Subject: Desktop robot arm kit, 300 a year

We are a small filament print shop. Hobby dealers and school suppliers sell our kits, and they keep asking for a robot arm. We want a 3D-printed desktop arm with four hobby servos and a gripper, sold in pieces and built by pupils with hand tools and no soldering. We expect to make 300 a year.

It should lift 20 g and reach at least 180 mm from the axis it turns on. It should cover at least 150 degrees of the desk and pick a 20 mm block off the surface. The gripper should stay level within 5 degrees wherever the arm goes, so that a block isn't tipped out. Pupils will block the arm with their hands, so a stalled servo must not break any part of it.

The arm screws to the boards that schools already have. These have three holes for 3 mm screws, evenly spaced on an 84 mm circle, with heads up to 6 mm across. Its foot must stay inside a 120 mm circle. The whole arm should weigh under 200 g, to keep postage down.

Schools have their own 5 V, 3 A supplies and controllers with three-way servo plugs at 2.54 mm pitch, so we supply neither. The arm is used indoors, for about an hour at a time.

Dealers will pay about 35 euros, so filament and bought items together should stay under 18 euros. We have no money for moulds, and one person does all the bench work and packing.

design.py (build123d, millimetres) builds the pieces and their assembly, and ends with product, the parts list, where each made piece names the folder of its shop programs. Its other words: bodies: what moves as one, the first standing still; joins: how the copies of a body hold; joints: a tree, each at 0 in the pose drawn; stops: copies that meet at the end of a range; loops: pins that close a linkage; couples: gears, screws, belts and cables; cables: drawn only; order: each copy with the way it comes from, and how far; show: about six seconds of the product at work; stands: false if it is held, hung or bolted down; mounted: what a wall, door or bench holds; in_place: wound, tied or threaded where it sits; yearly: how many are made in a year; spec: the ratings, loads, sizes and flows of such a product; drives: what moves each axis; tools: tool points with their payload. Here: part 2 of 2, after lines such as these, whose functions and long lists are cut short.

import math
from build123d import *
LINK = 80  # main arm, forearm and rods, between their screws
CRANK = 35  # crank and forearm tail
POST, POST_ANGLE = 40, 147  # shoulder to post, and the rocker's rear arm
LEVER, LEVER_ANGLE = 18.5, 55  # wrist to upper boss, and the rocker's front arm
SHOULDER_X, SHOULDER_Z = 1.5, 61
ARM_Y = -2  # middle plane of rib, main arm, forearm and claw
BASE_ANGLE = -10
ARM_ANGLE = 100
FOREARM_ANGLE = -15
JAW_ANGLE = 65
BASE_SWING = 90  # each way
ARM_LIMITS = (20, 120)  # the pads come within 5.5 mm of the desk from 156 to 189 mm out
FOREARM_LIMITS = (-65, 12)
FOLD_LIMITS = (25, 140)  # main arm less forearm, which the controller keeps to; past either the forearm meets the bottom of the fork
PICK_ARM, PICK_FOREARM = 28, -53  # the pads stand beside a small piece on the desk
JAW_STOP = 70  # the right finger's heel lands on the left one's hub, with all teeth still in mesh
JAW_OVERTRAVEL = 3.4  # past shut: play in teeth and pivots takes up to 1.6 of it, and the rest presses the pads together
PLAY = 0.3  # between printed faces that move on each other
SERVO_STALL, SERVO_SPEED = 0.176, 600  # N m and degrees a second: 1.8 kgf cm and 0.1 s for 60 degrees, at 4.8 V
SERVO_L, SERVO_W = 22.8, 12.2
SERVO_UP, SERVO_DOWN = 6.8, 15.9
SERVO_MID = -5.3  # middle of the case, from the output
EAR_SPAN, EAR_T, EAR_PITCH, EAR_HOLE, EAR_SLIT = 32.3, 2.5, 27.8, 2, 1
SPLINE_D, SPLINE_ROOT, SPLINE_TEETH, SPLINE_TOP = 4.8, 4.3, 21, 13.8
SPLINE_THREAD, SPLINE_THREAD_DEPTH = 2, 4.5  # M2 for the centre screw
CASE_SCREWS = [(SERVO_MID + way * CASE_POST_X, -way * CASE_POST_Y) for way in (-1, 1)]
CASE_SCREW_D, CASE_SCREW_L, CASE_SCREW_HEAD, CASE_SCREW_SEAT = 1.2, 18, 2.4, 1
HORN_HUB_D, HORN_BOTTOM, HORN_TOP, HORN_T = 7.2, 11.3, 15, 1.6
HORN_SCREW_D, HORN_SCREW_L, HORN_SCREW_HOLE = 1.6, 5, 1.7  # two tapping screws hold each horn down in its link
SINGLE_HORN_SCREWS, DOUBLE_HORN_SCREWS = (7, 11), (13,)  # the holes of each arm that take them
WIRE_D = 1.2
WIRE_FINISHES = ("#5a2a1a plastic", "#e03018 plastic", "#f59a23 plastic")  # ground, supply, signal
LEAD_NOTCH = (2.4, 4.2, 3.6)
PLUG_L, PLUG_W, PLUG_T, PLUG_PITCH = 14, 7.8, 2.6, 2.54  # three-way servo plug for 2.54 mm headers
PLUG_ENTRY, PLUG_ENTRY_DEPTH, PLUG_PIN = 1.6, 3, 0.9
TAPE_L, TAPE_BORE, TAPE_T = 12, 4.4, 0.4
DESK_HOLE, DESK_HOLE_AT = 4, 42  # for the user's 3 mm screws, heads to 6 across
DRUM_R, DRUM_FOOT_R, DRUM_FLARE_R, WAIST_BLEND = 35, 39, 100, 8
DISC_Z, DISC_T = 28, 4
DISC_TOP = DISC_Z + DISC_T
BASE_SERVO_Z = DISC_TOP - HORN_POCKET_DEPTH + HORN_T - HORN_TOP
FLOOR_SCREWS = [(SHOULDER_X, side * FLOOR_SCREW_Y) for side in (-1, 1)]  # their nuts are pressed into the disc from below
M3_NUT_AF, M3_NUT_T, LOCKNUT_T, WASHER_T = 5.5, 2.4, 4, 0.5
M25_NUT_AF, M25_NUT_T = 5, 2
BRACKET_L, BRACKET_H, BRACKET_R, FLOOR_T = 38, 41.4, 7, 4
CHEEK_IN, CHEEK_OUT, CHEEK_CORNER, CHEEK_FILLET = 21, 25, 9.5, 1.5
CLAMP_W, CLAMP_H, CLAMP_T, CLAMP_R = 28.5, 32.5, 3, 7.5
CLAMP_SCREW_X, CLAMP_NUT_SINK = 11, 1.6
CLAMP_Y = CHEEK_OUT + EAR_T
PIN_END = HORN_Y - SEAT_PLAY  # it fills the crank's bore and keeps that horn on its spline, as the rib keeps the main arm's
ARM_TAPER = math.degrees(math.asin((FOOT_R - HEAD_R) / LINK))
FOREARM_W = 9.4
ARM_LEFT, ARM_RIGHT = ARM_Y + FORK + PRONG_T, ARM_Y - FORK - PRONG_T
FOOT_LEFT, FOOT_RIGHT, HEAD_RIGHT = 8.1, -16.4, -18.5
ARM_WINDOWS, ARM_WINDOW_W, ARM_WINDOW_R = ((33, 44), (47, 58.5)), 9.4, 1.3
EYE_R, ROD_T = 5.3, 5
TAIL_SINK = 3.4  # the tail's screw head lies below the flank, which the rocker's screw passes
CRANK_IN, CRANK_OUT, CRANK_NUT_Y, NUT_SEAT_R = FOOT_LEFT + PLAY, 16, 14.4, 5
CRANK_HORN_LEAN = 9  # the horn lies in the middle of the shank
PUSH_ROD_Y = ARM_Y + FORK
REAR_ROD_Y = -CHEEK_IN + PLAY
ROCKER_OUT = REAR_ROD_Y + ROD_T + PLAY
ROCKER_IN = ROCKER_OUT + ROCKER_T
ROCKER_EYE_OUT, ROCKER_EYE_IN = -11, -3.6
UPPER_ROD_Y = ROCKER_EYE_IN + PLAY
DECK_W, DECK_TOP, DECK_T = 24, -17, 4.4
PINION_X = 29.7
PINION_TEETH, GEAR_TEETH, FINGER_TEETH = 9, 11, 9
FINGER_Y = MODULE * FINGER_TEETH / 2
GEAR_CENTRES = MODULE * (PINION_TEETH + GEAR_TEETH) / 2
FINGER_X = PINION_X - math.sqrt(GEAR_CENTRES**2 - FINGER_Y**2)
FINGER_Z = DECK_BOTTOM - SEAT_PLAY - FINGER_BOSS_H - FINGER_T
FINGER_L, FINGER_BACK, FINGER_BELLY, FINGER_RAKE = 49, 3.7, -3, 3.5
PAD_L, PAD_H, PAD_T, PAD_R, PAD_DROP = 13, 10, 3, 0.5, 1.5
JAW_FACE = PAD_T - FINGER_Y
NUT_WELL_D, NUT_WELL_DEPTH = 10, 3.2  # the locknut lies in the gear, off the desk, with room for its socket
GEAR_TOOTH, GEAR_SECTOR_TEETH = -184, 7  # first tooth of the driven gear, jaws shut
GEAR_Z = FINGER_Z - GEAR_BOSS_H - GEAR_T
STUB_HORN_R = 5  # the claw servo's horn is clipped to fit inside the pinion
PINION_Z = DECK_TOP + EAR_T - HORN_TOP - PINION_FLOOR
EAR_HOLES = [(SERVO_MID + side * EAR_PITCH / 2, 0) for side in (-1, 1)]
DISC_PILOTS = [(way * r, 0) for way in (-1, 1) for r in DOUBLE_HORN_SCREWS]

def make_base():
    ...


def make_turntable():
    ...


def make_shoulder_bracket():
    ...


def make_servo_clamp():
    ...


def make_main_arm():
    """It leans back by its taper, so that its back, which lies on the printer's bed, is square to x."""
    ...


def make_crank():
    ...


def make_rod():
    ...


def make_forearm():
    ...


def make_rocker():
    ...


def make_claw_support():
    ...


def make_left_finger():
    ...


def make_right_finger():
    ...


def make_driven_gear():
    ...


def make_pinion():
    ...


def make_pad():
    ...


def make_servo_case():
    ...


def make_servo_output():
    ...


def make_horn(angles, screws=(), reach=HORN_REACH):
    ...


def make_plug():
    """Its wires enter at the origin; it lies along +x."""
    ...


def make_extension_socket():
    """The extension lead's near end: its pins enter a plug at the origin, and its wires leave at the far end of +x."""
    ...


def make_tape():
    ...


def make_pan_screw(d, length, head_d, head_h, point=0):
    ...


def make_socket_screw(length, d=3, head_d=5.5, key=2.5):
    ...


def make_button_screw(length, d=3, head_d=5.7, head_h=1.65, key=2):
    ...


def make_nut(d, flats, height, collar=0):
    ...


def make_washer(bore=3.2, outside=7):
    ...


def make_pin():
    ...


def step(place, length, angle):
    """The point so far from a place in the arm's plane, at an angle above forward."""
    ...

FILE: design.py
def swung(place, y, angle):
    """The place of a link whose x points at an angle above forward."""
    return Location(place + Vector(0, y, 0), (0, -angle, 0))


def facing(place, y, side):
    """The place of a screw, nut or washer at y whose top looks to the left (1) or right (-1)."""
    return Location(place + Vector(0, y, 0), (-90 * side, 0, 0))


def side_servo(side, angle):
    """The place of a shoulder servo's part, its x at an angle above forward."""
    return Plane(SHOULDER + Vector(0, side * CLAMP_Y, 0), step(Vector(), 1, angle), (0, -side, 0)).location


SHOULDER = Vector(SHOULDER_X, 0, SHOULDER_Z)
ELBOW = step(SHOULDER, LINK, ARM_ANGLE)
WRIST = step(ELBOW, LINK, FOREARM_ANGLE)
CRANK_PIN, TAIL_PIN = (step(place, -CRANK, FOREARM_ANGLE) for place in (SHOULDER, ELBOW))
POST_PIN, ROCKER_REAR = (step(place, POST, POST_ANGLE) for place in (SHOULDER, ELBOW))
ROCKER_FRONT, BOSS_PIN = (step(place, LEVER, LEVER_ANGLE) for place in (ELBOW, WRIST))
CLAMP_MID = SHOULDER + Vector(0, 0, SERVO_MID)
CLAMP_SCREWS = [(CLAMP_MID + Vector(way * CLAMP_SCREW_X, 0, 0), side) for side in (-1, 1) for way in (-1, 1)]
FLIP = Rot(180, 0, 0)
CLAW = Pos(WRIST + Vector(0, ARM_Y, 0))
BASE_SERVO = Location((0, 0, BASE_SERVO_Z), (0, 0, BASE_ANGLE + 180))
CLAW_SERVO = CLAW * Pos(PINION_X, 0, DECK_TOP + EAR_T) * FLIP
SERVOS = [BASE_SERVO, side_servo(-1, 90), side_servo(1, 90), CLAW_SERVO]
HORNS = [Pos(0, 0, BASE_SERVO_Z), side_servo(-1, ARM_ANGLE), side_servo(1, 180 + FOREARM_ANGLE - CRANK_HORN_LEAN)]
LEFT_FINGER = CLAW * Location((FINGER_X, FINGER_Y, FINGER_Z), (0, 0, JAW_ANGLE))
RIGHT_FINGER = CLAW * Location((FINGER_X, -FINGER_Y, FINGER_Z), (0, 0, -JAW_ANGLE))
MESH_ANGLE = -math.degrees(math.asin(FINGER_Y / GEAR_CENTRES))
PINION_ANGLE = MESH_ANGLE + 180 + 180 / PINION_TEETH - (GEAR_TOOTH + JAW_ANGLE - MESH_ANGLE) * GEAR_TEETH / PINION_TEETH
CLAW_HORN = CLAW_SERVO * Rot(0, 0, -PINION_ANGLE)
OUTPUTS = [*HORNS, CLAW_HORN]
HORN_SCREWS = [*[HORNS[0] * Pos(x, y, HORN_TOP) for x, y in DISC_PILOTS], *[place * Pos(r, 0, HORN_TOP - HORN_T) * FLIP for place in HORNS[1:] for r in SINGLE_HORN_SCREWS]]
PAD_MID = Vector(FINGER_L - PAD_L / 2, 0, PAD_H / 2 - PAD_DROP)

# Leads: points along each, from its servo to its plug
LEAD_EXIT = Vector(SERVO_MID + SERVO_L / 2 - LEAD_NOTCH[0] + WIRE_D / 2 + 0.2, 0, LEAD_NOTCH[2] - WIRE_D / 2 - 0.2 - SERVO_DOWN)
TAPE = Location((-153, -100, TAPE_BORE / 2 + TAPE_T), (0, 0, 222))  # the three long leads are taped together on the desk
PLUG_WAY = (-0.64, -0.48, -0.6)  # the claw's plug points back and down, with room for the extension lead's socket above the desk
HANGING_PLUG = Plane((-53, -14, 27), PLUG_WAY, (-0.48, -0.36, 0.8)).location
EXTENSION_PLUG = TAPE * Location((65, 30, PLUG_T / 2 - TAPE.position.Z))
DESK_PLUGS = [TAPE * Location((28, 10 * k, PLUG_T / 2 - TAPE.position.Z), (0, 0, 15 * k)) for k in (-1, 0, 1)]


def at(place, x=0, y=0, z=0):
    return (place * Pos(x, y, z)).position


def from_servo(body, servo, way):
    """The start of a lead in its servo's notch; way is the direction in which it leaves, in the servo's axes."""
    return [(body, at(servo, *(LEAD_EXIT + Vector(way) * run))) for run in (0, 3, 6)]


def through_tape(layer):
    return [("base", at(TAPE, x, 0, layer * 1.1 * WIRE_D)) for x in (-TAPE_L, 0, TAPE_L)]


def wires(servo, route, plug, fanned=0):
    """The three wires of a flat lead, side by side along a route of (body, point), fanning out into the plug, and at the first fanned points."""
    route = [(body, Vector(point)) for body, point in route] + [(route[-1][0], at(plug, x)) for x in (-4, PLUG_ENTRY_DEPTH)]
    points = [point for _, point in route]
    legs = [(b - a).normalized() for a, b in zip(points, points[1:])]
    ways = [legs[0], *[(a + b).normalized() for a, b in zip(legs, legs[1:-1])], legs[-1], legs[-1]]
    across, offsets = at(servo, y=-1) - servo.position, []
    for way in ways[:-2]:
        level = Vector(0, 0, 1).cross(way)
        across = level * math.copysign(1, level.dot(across)) if level.length > 0.5 else across - way * across.dot(way)
        offsets.append(across.normalized() * WIRE_D)
    pitch = at(plug, y=1) - plug.position
    offsets += [pitch * math.copysign(PLUG_PITCH, pitch.dot(across))] * 2
    offsets[:fanned] = [offset * (PLUG_PITCH / WIRE_D) for offset in offsets[:fanned]]
    return [{"d": WIRE_D, "finish": finish, "through": [[body, list(point + offset * k), list(way)] for (body, point), offset, way in zip(route, offsets, ways)]}
            for k, finish in zip((-1, 0, 1), WIRE_FINISHES)]


BASE_LEAD = [*from_servo("base", BASE_SERVO, (1, 0, 0)), ("base", at(BASE_SERVO, DRUM_FOOT_R, 0, LEAD_EXIT.Z)), ("base", (-60, 4, 3)), ("base", (-95, -24, 3)), ("base", (-125, -66, 2)), *through_tape(-1)]
RIGHT_LEAD = [*from_servo("column", SERVOS[1], (0, 0, -1)), ("column", (-8, -58, 62)), ("base", (-31, -72, 49)), ("base", (-63, -92, 30)), ("base", (-80, -95, 26)), ("base", (-109, -90, 19)),
              ("base", (-130, -87, 9)), *through_tape(1)]
LEFT_LEAD = [*from_servo("column", SERVOS[2], (0, 0, -1)), ("column", (1, 58, 58)), ("column", (-4, 60, 34)), ("base", (-22, 54, 10)), ("base", (-48, 28, 5)), ("base", (-64, 3, 8)), ("base", (-95, -23, 10)),
             ("base", (-126, -63, 7)), *through_tape(0)]
CLAW_LEAD = [*from_servo("claw", CLAW_SERVO, (0, 0, -1)), ("claw", (95, 0, 129)), ("claw", (83, 6, 134)), ("claw", (69, 12, 134)), ("forearm", (54, 14, 130)), ("forearm", (38, 12, 125)),
             ("forearm", (20, 6, 120)), *[("main arm", at(swung(SHOULDER, ARM_Y, ARM_ANGLE), sum(ARM_WINDOWS[-1]) / 2, 0, z)) for z in (-9, 9)], ("main arm", (-29, -4, 101)),
             ("column", (-41, -6, 76)), ("column", (-50, -11, 46))]
EXTENSION_LEAD = [*[("column", at(HANGING_PLUG, 2 * PLUG_L + run)) for run in (-PLUG_ENTRY_DEPTH, 4, 10)], ("base", (-90, -52, 2.5)), ("base", (-108, -90, 2)), ("base", (-134, -124, 2))]

if __name__ == "__main__":
    rod, clamp, pad = make_rod(), make_servo_clamp(), make_pad()
    case, output, horn = make_servo_case(), make_servo_output(), make_horn((0,), SINGLE_HORN_SCREWS)
    case_screw = make_pan_screw(CASE_SCREW_D, CASE_SCREW_L, CASE_SCREW_HEAD, CASE_SCREW_SEAT)
    pan = {length: make_pan_screw(3, length, 5.6, 2.4) for length in (10, 14, 16, 20, 30)}
    socket = {length: make_socket_screw(length) for length in (16, 30)}
    tapping = {length: make_pan_screw(2, length, 3.8, 1.66, 1.6) for length in (6.5, 8)}
    horn_screw = make_pan_screw(HORN_SCREW_D, HORN_SCREW_L, 3.04, 1.33, 1.28)
    centre_screw = {length: make_pan_screw(2, length, 4, 1.6) for length in (5, 6)}
    clamp_screw = make_pan_screw(2.5, 10, 5, 2.1)
    clamp_nut, locknut = make_nut(2.5, M25_NUT_AF, M25_NUT_T), make_nut(3, M3_NUT_AF, M3_NUT_T, LOCKNUT_T)
    washer, plug = make_washer(), make_plug()
    assembly = Compound(children=[
        Rot(0, 0, BASE_ANGLE) * make_base(),  # Base-1
        Pos(0, 0, DISC_Z) * make_turntable(),  # Turntable-1
        Pos(SHOULDER_X, 0, DISC_TOP) * make_shoulder_bracket(),  # Shoulder bracket-1
        *[facing(CLAMP_MID, side * CLAMP_Y, side) * clamp for side in (-1, 1)],  # Servo clamp
        swung(SHOULDER, 0, ARM_ANGLE - 90 - ARM_TAPER) * make_main_arm(),  # Main arm-1
        swung(SHOULDER, 0, FOREARM_ANGLE) * make_crank(),  # Crank-1
        swung(ELBOW, ARM_Y, FOREARM_ANGLE) * make_forearm(),  # Forearm-1
        Pos(ELBOW) * make_rocker(),  # Rocker-1
        swung(CRANK_PIN, PUSH_ROD_Y, ARM_ANGLE) * rod,  # Rod-1
        swung(POST_PIN, REAR_ROD_Y, ARM_ANGLE) * rod,  # Rod-2
        swung(ROCKER_FRONT, UPPER_ROD_Y, FOREARM_ANGLE) * rod,  # Rod-3
        CLAW * make_claw_support(),  # Claw support-1
        LEFT_FINGER * make_left_finger(),  # Left finger-1
        RIGHT_FINGER * make_right_finger(),  # Right finger-1
        LEFT_FINGER * Pos(0, 0, GEAR_Z - FINGER_Z) * make_driven_gear(),  # Driven gear-1
        CLAW * Location((PINION_X, 0, PINION_Z), (0, 0, PINION_ANGLE)) * make_pinion(),  # Pinion-1
        LEFT_FINGER * facing(PAD_MID, JAW_FACE, -1) * pad,  # Pad-1
        RIGHT_FINGER * facing(PAD_MID, -JAW_FACE, 1) * pad,  # Pad-2
        *[place * case for place in SERVOS],  # Servo case
        *[place * output for place in OUTPUTS],  # Servo output
        *[place * Pos(x, y, CASE_SCREW_SEAT - SERVO_DOWN) * FLIP * case_screw for place in SERVOS for x, y in CASE_SCREWS],  # Servo case screw
        HORNS[0] * make_horn((0, 180), DOUBLE_HORN_SCREWS),  # Double horn-1
        *[place * horn for place in HORNS[1:]],  # Single horn
        CLAW_HORN * make_horn((0, 180), reach=STUB_HORN_R),  # Clipped horn-1
        *[place * horn_screw for place in HORN_SCREWS],  # Horn screw
        facing(SHOULDER, PIN_END, -1) * make_pin(),  # Shoulder pin-1
        HORNS[0] * Pos(0, 0, HORN_TOP) * centre_screw[5],  # Centre screw-1
        CLAW * Pos(PINION_X, 0, PINION_Z) * FLIP * centre_screw[6],  # Pinion screw-1
        *[BASE_SERVO * Pos(x, y, EAR_T) * tapping[8] for x, y in EAR_HOLES],  # Seat screw
        *[CLAW_SERVO * Pos(x, y) * FLIP * tapping[6.5] for x, y in EAR_HOLES],  # Ear screw
        *[Pos(x, y, DISC_TOP + FLOOR_T) * pan[10] for x, y in FLOOR_SCREWS],  # Bracket screw
        *[Location((x, y, DISC_Z + M3_NUT_T), (180, 0, 30)) * locknut for x, y in FLOOR_SCREWS],  # Bracket nut
        *[facing(place, side * (CLAMP_Y + CLAMP_T), side) * clamp_screw for place, side in CLAMP_SCREWS],  # Clamp screw
        *[facing(place, side * (CHEEK_IN + CLAMP_NUT_SINK), -side) * Rot(0, 0, 30) * clamp_nut for place, side in CLAMP_SCREWS],  # Clamp nut
        facing(ELBOW, ARM_LEFT + WASHER_T, 1) * socket[30],  # Elbow screw-1
        facing(ELBOW, ARM_LEFT, 1) * washer,  # Washer-1
        facing(ELBOW, HEAD_RIGHT, -1) * washer,  # Washer-2
        facing(ELBOW, HEAD_RIGHT - WASHER_T, -1) * locknut,  # Locknut-1
        facing(CRANK_PIN, PUSH_ROD_Y, -1) * socket[16],  # Socket screw-1
        facing(CRANK_PIN, CRANK_NUT_Y, 1) * locknut,  # Locknut-2
        facing(POST_PIN, -CHEEK_OUT, -1) * socket[16],  # Socket screw-2
        facing(POST_PIN, REAR_ROD_Y + ROD_T, 1) * locknut,  # Locknut-3
        facing(ROCKER_REAR, ROCKER_IN, 1) * pan[16],  # Short pivot screw-1
        facing(ROCKER_REAR, REAR_ROD_Y, -1) * locknut,  # Locknut-4
        facing(TAIL_PIN, ARM_Y - FOREARM_W / 2 + TAIL_SINK, -1) * pan[16],  # Short pivot screw-2
        facing(TAIL_PIN, PUSH_ROD_Y + ROD_T, 1) * locknut,  # Locknut-5
        facing(ROCKER_FRONT, ROCKER_EYE_OUT, -1) * pan[20],  # Long pivot screw-1
        facing(ROCKER_FRONT, UPPER_ROD_Y + ROD_T, 1) * locknut,  # Locknut-6
        facing(BOSS_PIN, UPPER_ROD_Y + ROD_T, 1) * pan[20],  # Long pivot screw-2
        facing(BOSS_PIN, ARM_Y - DECK_W / 2, -1) * locknut,  # Locknut-7
        facing(WRIST, ARM_Y + DECK_W / 2, 1) * pan[30],  # Wrist screw-1
        facing(WRIST, ARM_Y - DECK_W / 2, -1) * locknut,  # Locknut-8
        CLAW * Pos(FINGER_X, FINGER_Y, DECK_TOP) * pan[14],  # Left finger screw-1
        CLAW * Pos(FINGER_X, -FINGER_Y, DECK_TOP) * make_button_screw(14),  # Right finger screw-1
        CLAW * Pos(FINGER_X, FINGER_Y, GEAR_Z + NUT_WELL_DEPTH) * FLIP * locknut,  # Locknut-9
        CLAW * Pos(FINGER_X, -FINGER_Y, FINGER_Z) * FLIP * locknut,  # Locknut-10
        *[place * plug for place in DESK_PLUGS + [HANGING_PLUG, EXTENSION_PLUG]],  # Plug
        HANGING_PLUG * Pos(PLUG_L, 0, 0) * make_extension_socket(),  # Extension socket-1
        TAPE * make_tape(),  # Tape-1
    ])


def copies(piece, *numbers):
    return [f"{piece}-{number}" for number in numbers]


def servo_unit(number):
    return [f"Servo case-{number}", f"Servo output-{number}", *copies("Servo case screw", 2 * number - 1, 2 * number)]


def hinge(name, on, moves, point, axis, **more):
    return {"name": name, "type": "hinge", "on": on, "moves": moves, "at": list(point), "axis": axis, **more}


def put(names, way, travel):
    return {"put": names, "from": way, "travel": travel}


UP, DOWN, LEFT, RIGHT, FORWARD = [0, 0, 1], [0, 0, -1], [0, 1, 0], [0, -1, 0], [1, 0, 0]
RAISE = RIGHT  # about this axis a link that points forward rises
DRIVEN = ["base", "shoulder", "elbow", "grip"]
PRINTED = ["Base", "Turntable", "Shoulder bracket", "Servo clamp", "Main arm", "Crank", "Forearm", "Rocker", "Rod", "Claw support", "Left finger", "Right finger", "Driven gear", "Pinion"]
GRIP_RANGE = [(JAW_ANGLE - angle) * GEAR_TEETH / PINION_TEETH for angle in (JAW_STOP, -JAW_OVERTRAVEL)]
PICK = {"shoulder": PICK_ARM - ARM_ANGLE, "elbow": PICK_FOREARM - FOREARM_ANGLE}
SERVO = f"SG90 hobby servo micro 9 g, plastic gears, 4.8 V, {SERVO_STALL} N m"

product = {
    "name": "Four-servo printed desktop arm",
    "yearly": 300,
    "pieces": {
        **{name: {"folder": name.lower().replace(" ", "_"), "material": "PLA", "finish": "#8b8f93 plastic"} for name in PRINTED},
        "Pad": {"folder": "pad", "material": "foam", "finish": "black rubber"},
        "Servo case": {"bought": SERVO, "material": "PC", "finish": "#1c2a9c plastic", "grams": 8},
        "Servo output": {"bought": SERVO, "material": "acetal (POM)", "finish": "white plastic", "grams": 0.6,
                         "threads": [{"male": False, "d": SPLINE_THREAD, "pitch": 0.4, "from": [0, 0, SPLINE_TOP], "to": [0, 0, SPLINE_TOP - SPLINE_THREAD_DEPTH]}]},
        "Servo case screw": {"bought": SERVO, "material": "steel", "finish": "zinc steel", "grams": 0.2},
        # Two holes of each of these horns are opened for its screws at the bench
        "Double horn": {"bought": "micro servo horn, double arm, 21 teeth", "material": "PA6", "finish": "white plastic", "grams": 0.4},
        "Single horn": {"bought": "micro servo horn, single arm, 21 teeth", "material": "PA6", "finish": "white plastic", "grams": 0.3},
        "Clipped horn": {"bought": "micro servo horn, double arm, 21 teeth, clipped to 10 across", "material": "PA6", "finish": "white plastic",
                         "grams": 0.2},  # it comes whole with its servo, and its arms are nipped off at the bench
        "Shoulder pin": {"bought": "ISO2338 4x24"},
        "Horn screw": {"bought": f"TAPPING {HORN_SCREW_D}x{HORN_SCREW_L}", "finish": "blackened steel"},
        "Centre screw": {"bought": "ISO7045 M2x5"},  # tightened, with the horn home on its spline: it holds the disc down when the arm reaches out
        "Pinion screw": {"bought": "ISO7045 M2x6"},
        "Seat screw": {"bought": "TAPPING 2x8"},
        "Ear screw": {"bought": "TAPPING 2x6.5"},
        "Bracket screw": {"bought": "ISO7045 M3x10"},
        "Bracket nut": {"bought": "ISO10511 M3"},
        "Clamp screw": {"bought": "ISO7045 M2.5x10"},
        "Clamp nut": {"bought": "ISO4032 M2.5"},
        "Elbow screw": {"bought": "ISO4762 M3x30", "finish": "zinc steel"},
        "Socket screw": {"bought": "ISO4762 M3x16", "finish": "zinc steel"},
        "Short pivot screw": {"bought": "ISO7045 M3x16"},
        "Long pivot screw": {"bought": "ISO7045 M3x20"},
        "Wrist screw": {"bought": "ISO7045 M3x30"},
        "Left finger screw": {"bought": "ISO7045 M3x14"},
        "Right finger screw": {"bought": "ISO7380 M3x14", "finish": "zinc steel"},  # a hex socket for the cross: under the boss a key holds it, while its nut is turned from below
        "Washer": {"bought": "ISO7089 M3"},
        "Locknut": {"bought": "ISO10511 M3"},
        "Plug": {"bought": "servo plug, 3 contacts, 2.54 mm pitch, 3 A", "material": "PA6", "finish": "black plastic", "grams": 0.4},
        "Extension socket": {"bought": "servo extension lead, 200 mm, 3 contacts, 2.54 mm pitch, 3 A", "material": "PA6", "finish": "black plastic",
                             "grams": 2.6},  # with its wires; Plug-5 comes on its other end
        "Tape": {"bought": "PVC insulating tape, 12 mm wide", "material": "PVC", "finish": "black plastic", "grams": 0.1},
    },
    "bodies": {
        "base": ["Base-1", "Servo case-1"],
        "column": ["Turntable-1", "Shoulder bracket-1", "Servo output-1", "Double horn-1", *copies("Horn screw", 1, 2), "Centre screw-1", "Shoulder pin-1", "Socket screw-2", "Locknut-3",
                   "Plug-4", "Extension socket-1",  # they hang free on the claw's lead, which slides in the main arm's window
                   *copies("Servo case", 2, 3), *copies("Servo case screw", 3, 4, 5, 6), *copies("Servo clamp", 1, 2), *copies("Bracket screw", 1, 2), *copies("Bracket nut", 1, 2),
                   *copies("Clamp screw", 1, 2, 3, 4), *copies("Clamp nut", 1, 2, 3, 4)],
        "main arm": ["Main arm-1", "Single horn-1", *copies("Horn screw", 3, 4), "Servo output-2", "Elbow screw-1", "Washer-1", "Washer-2", "Locknut-1"],
        "crank": ["Crank-1", "Single horn-2", *copies("Horn screw", 5, 6), "Servo output-3", "Socket screw-1", "Locknut-2"],
        "push rod": ["Rod-1"],
        "forearm": ["Forearm-1", "Short pivot screw-2", "Locknut-5"],
        "rear rod": ["Rod-2"],
        "rocker": ["Rocker-1", "Short pivot screw-1", "Locknut-4", "Long pivot screw-1", "Locknut-6"],
        "upper rod": ["Rod-3"],
        "claw": ["Claw support-1", "Servo case-4", "Wrist screw-1", "Long pivot screw-2", *copies("Servo case screw", 7, 8), *copies("Ear screw", 1, 2),
                 "Left finger screw-1", "Right finger screw-1", *copies("Locknut", 7, 8, 9, 10)],
        "pinion": ["Pinion-1", "Clipped horn-1", "Servo output-4", "Pinion screw-1"],
        "left finger": ["Left finger-1", "Driven gear-1", "Pad-1"],
        "right finger": ["Right finger-1", "Pad-2"],
    },
    "joins": [
        *[[horn, f"Servo output-{k}", "press"] for k, horn in enumerate(("Double horn-1", "Single horn-1", "Single horn-2", "Clipped horn-1"), 1)],  # splined, and pushed on tight
        ["Shoulder pin-1", "Shoulder bracket-1", "press"],
        ["Extension socket-1", "Plug-4", "press"],  # the plug's contacts grip its pins
        ["Driven gear-1", "Left finger-1", "press"],
        *[[nut, "Turntable-1", "press"] for nut in copies("Bracket nut", 1, 2)],
        *[[nut, "Shoulder bracket-1", "press"] for nut in copies("Clamp nut", 1, 2, 3, 4)],
        ["Pad-1", "Left finger-1", "glue"], ["Pad-2", "Right finger-1", "glue"],  # the foam is self-adhesive
    ],
    "joints": [  # each pivot's locknut is run up, then backed off a quarter turn to set its side play
        hinge("base", "base", "column", Vector(0, 0, DISC_Z), UP, range=[BASE_ANGLE - BASE_SWING, BASE_ANGLE + BASE_SWING]),
        hinge("shoulder", "column", "main arm", SHOULDER, RAISE, range=[limit - ARM_ANGLE for limit in ARM_LIMITS]),
        hinge("elbow", "column", "crank", SHOULDER, RAISE, range=[limit - FOREARM_ANGLE for limit in FOREARM_LIMITS],
              after={"shoulder": FOLD_LIMITS[1] + FOREARM_LIMITS[0] - ARM_ANGLE}),  # with the main arm further back or far forward, the controller keeps to FOLD_LIMITS
        hinge("forearm pivot", "main arm", "forearm", ELBOW + Vector(0, ARM_Y, 0), RAISE),
        hinge("push rod foot", "crank", "push rod", CRANK_PIN + Vector(0, PUSH_ROD_Y, 0), RAISE),
        hinge("rocker pivot", "main arm", "rocker", ELBOW + Vector(0, ROCKER_IN, 0), RAISE),
        hinge("rear rod foot", "column", "rear rod", POST_PIN + Vector(0, REAR_ROD_Y, 0), RAISE),
        hinge("wrist", "forearm", "claw", CLAW.position, RAISE),
        hinge("upper rod root", "rocker", "upper rod", ROCKER_FRONT + Vector(0, UPPER_ROD_Y, 0), RAISE),
        hinge("grip", "claw", "pinion", at(CLAW, PINION_X, 0, GEAR_Z), UP, range=GRIP_RANGE),
        hinge("left finger", "claw", "left finger", LEFT_FINGER.position, UP),
        hinge("right finger", "claw", "right finger", RIGHT_FINGER.position, UP),
    ],
    "stops": [{"joint": "grip", "at": GRIP_RANGE[0], "between": ["Right finger-1", "Left finger-1"]}],
    "loops": [
        {"between": ["push rod", "forearm"], "at": list(TAIL_PIN + Vector(0, PUSH_ROD_Y, 0)), "axis": RAISE},
        {"between": ["rear rod", "rocker"], "at": list(ROCKER_REAR + Vector(0, ROCKER_OUT, 0)), "axis": RAISE},
        {"between": ["upper rod", "claw"], "at": list(BOSS_PIN + Vector(0, UPPER_ROD_Y, 0)), "axis": RAISE},
    ],
    "couples": [
        {"follows": "left finger", "drive": "grip", "ratio": -PINION_TEETH / GEAR_TEETH, "between": ["Driven gear-1", "Pinion-1"]},
        {"follows": "right finger", "drive": "left finger", "ratio": -1, "between": ["Right finger-1", "Left finger-1"]},
    ],
    "drives": [  # stall torque as peak, half of it for holding
        {"joint": joint, "by": [f"Servo case-{k}", f"Servo output-{k}"], "rated": SERVO_STALL / 2, "peak": SERVO_STALL, "speed": SERVO_SPEED}
        for k, joint in enumerate(DRIVEN, 1)
    ],
    "tools": [{"on": "Claw support-1", "at": list(at(CLAW, FINGER_X + PAD_MID.X, 0, FINGER_Z + PAD_MID.Z)), "payload_kg": 0.02}],

    # One rail: 5 V, 3 A from the user's current-limited supply, on the red and brown wires of each plug; a servo takes 0.7 A at stall, all four 2.8 A.
    # Each servo holds its own driver and position potentiometer, and takes 50 Hz pulses from the user's controller on the orange wire.
    # Base servo: Plug-1. Elbow servo, left: Plug-2. Shoulder servo, right: Plug-3. Claw servo: Plug-4, and through the extension lead Plug-5.
    # Plugs and tape lie loose. With the controller 100 mm behind the base's axis, a side lead needs 200 of its 250 mm at the end of the swing, and the extension lead 130 of its 200.
    # The kit has no brake, sensor or stop button: the supply's switch cuts all four drives.
    "cables": [
        *wires(BASE_SERVO, BASE_LEAD, DESK_PLUGS[0]),
        *wires(SERVOS[2], LEFT_LEAD, DESK_PLUGS[1]),
        *wires(SERVOS[1], RIGHT_LEAD, DESK_PLUGS[2]),
        *wires(CLAW_SERVO, CLAW_LEAD, HANGING_PLUG),
        *wires(HANGING_PLUG, EXTENSION_LEAD, EXTENSION_PLUG, fanned=2),
    ],
    "order": [
        {"put": ["Base-1"]},
        put(servo_unit(1), UP, 40),
        put(copies("Seat screw", 1, 2), UP, 30),
        {"group": "turntable", "steps": [{"put": ["Turntable-1"]}, put(copies("Bracket nut", 1, 2), DOWN, 10), put(["Double horn-1"], UP, 15), put(copies("Horn screw", 1, 2), UP, 15)]},
        put(["@turntable"], UP, 20),
        put(["Centre screw-1"], UP, 15),
        {"group": "bracket", "steps": [{"put": ["Shoulder bracket-1"]}, put(copies("Clamp nut", 1, 2), LEFT, 8), put(copies("Clamp nut", 3, 4), RIGHT, 8)]},
        put(["@bracket"], UP, 20),
        put(copies("Bracket screw", 1, 2), UP, 50),
        {"group": "main arm", "steps": [{"put": ["Main arm-1"]}, put(["Single horn-1"], RIGHT, 10), put(copies("Horn screw", 3, 4), RIGHT, 15)]},
        put(["@main arm"], UP, 50),
        put(["Shoulder pin-1"], LEFT, 50),  # through the left window, with the arm's foot backed up through the right one
        {"group": "crank", "steps": [{"put": ["Crank-1"]}, put(["Single horn-2"], LEFT, 10), put(copies("Horn screw", 5, 6), LEFT, 15),
                                     put(["Rod-1"], RIGHT, 10), put(["Socket screw-1"], RIGHT, 20), put(["Locknut-2"], LEFT, 10)]},
        {"put": ["@crank"], "path": [[0, PIN_END - CRANK_IN + PLAY, 0], [0, 0, 60]]},
        put(servo_unit(3), LEFT, 30),  # the two side servos face each other on one axis, so no driver reaches a centre screw: their horns are shut in
        put(["Servo clamp-2"], LEFT, 25),
        put(copies("Clamp screw", 3, 4), LEFT, 25),
        put(servo_unit(2), RIGHT, 30),
        put(["Servo clamp-1"], RIGHT, 25),
        put(copies("Clamp screw", 1, 2), RIGHT, 25),
        put(["Forearm-1"], UP, 30),
        put(["Short pivot screw-2"], RIGHT, 30),
        put(["Locknut-5"], LEFT, 10),
        {"group": "rocker", "steps": [{"put": ["Rocker-1"]}, put(["Rod-2"], RIGHT, 10), put(["Short pivot screw-1"], LEFT, 20), put(["Locknut-4"], RIGHT, 10),
                                      put(["Rod-3"], LEFT, 10), put(["Long pivot screw-1"], RIGHT, 25), put(["Locknut-6"], LEFT, 10)]},
        put(["@rocker"], UP, 40),
        {"group": "elbow screw", "steps": [{"put": ["Elbow screw-1"]}, put(["Washer-1"], RIGHT, 35)]},
        put(["@elbow screw"], LEFT, 40),
        put(["Washer-2"], RIGHT, 10),
        put(["Locknut-1"], RIGHT, 10),
        put(["Socket screw-2"], RIGHT, 25),
        put(["Locknut-3"], LEFT, 8),
        {"group": "left finger", "steps": [{"put": ["Left finger-1"]}, put(["Driven gear-1"], DOWN, 10)]},
        {"group": "claw", "steps": [
            {"put": ["Claw support-1"]},
            {"put": servo_unit(4), "path": [[0, 0, 8.5], [3.6, 0, 0], [0, 0, 3.2], [40, 0, 0]]},
            put(copies("Ear screw", 1, 2), UP, 10),
            put(["Left finger screw-1", "Right finger screw-1"], UP, 20),
            put(["Right finger-1"], DOWN, 20),
            put(["Locknut-10"], DOWN, 15),
            put(["@left finger"], DOWN, 20),
            put(["Locknut-9"], DOWN, 10),
            put(["Clipped horn-1"], DOWN, 15),
            put(["Pinion-1"], DOWN, 15),
            put(["Pinion screw-1"], DOWN, 10),
            put(copies("Pad", 1, 2), FORWARD, 20),
        ]},
        put(["@claw"], FORWARD, 40),
        put(["Wrist screw-1"], LEFT, 40),
        put(["Locknut-8"], RIGHT, 10),
        put(["Long pivot screw-2"], LEFT, 30),
        put(["Locknut-7"], RIGHT, 10),
        put(copies("Plug", 1, 2, 3, 4), [-1, 0, 0], 20),  # they come crimped on the leads, and are threaded through cable way, clamps and window with them
        put(["Extension socket-1"], list(PLUG_WAY), 10),
        put(["Plug-5"], UP, 20),
        {"put": ["Tape-1"], "in_place": "wound"},
    ],
    "show": [
        {"move": {"base": -45, "shoulder": -25}, "seconds": 1},
        {"move": PICK, "seconds": 1},
        {"move": {"grip": 73}, "seconds": 0.6},
        {"move": {"shoulder": -10, "elbow": 15}, "seconds": 1},
        {"move": {"base": 50}, "seconds": 1},
        {"move": PICK, "seconds": 1},
        {"move": {"grip": 0}, "seconds": 0.5},
        {"move": {"base": 0, "shoulder": 0, "elbow": 0}, "seconds": 1},
    ],
    "stands": False,
    "mounted": ["Base-1"],  # screwed to the desk through its three lobes: loose, it stands folded, but tips at full reach with its load
    "spec": {
        "grams": 173,
        "volts": 5,
        "mates": [["Base-1", f"PCD {2 * DESK_HOLE_AT}"]],
        "loads": [{"joint": joint, "newton_metres": SERVO_STALL} for joint in DRIVEN],  # each servo stalled
    },
}
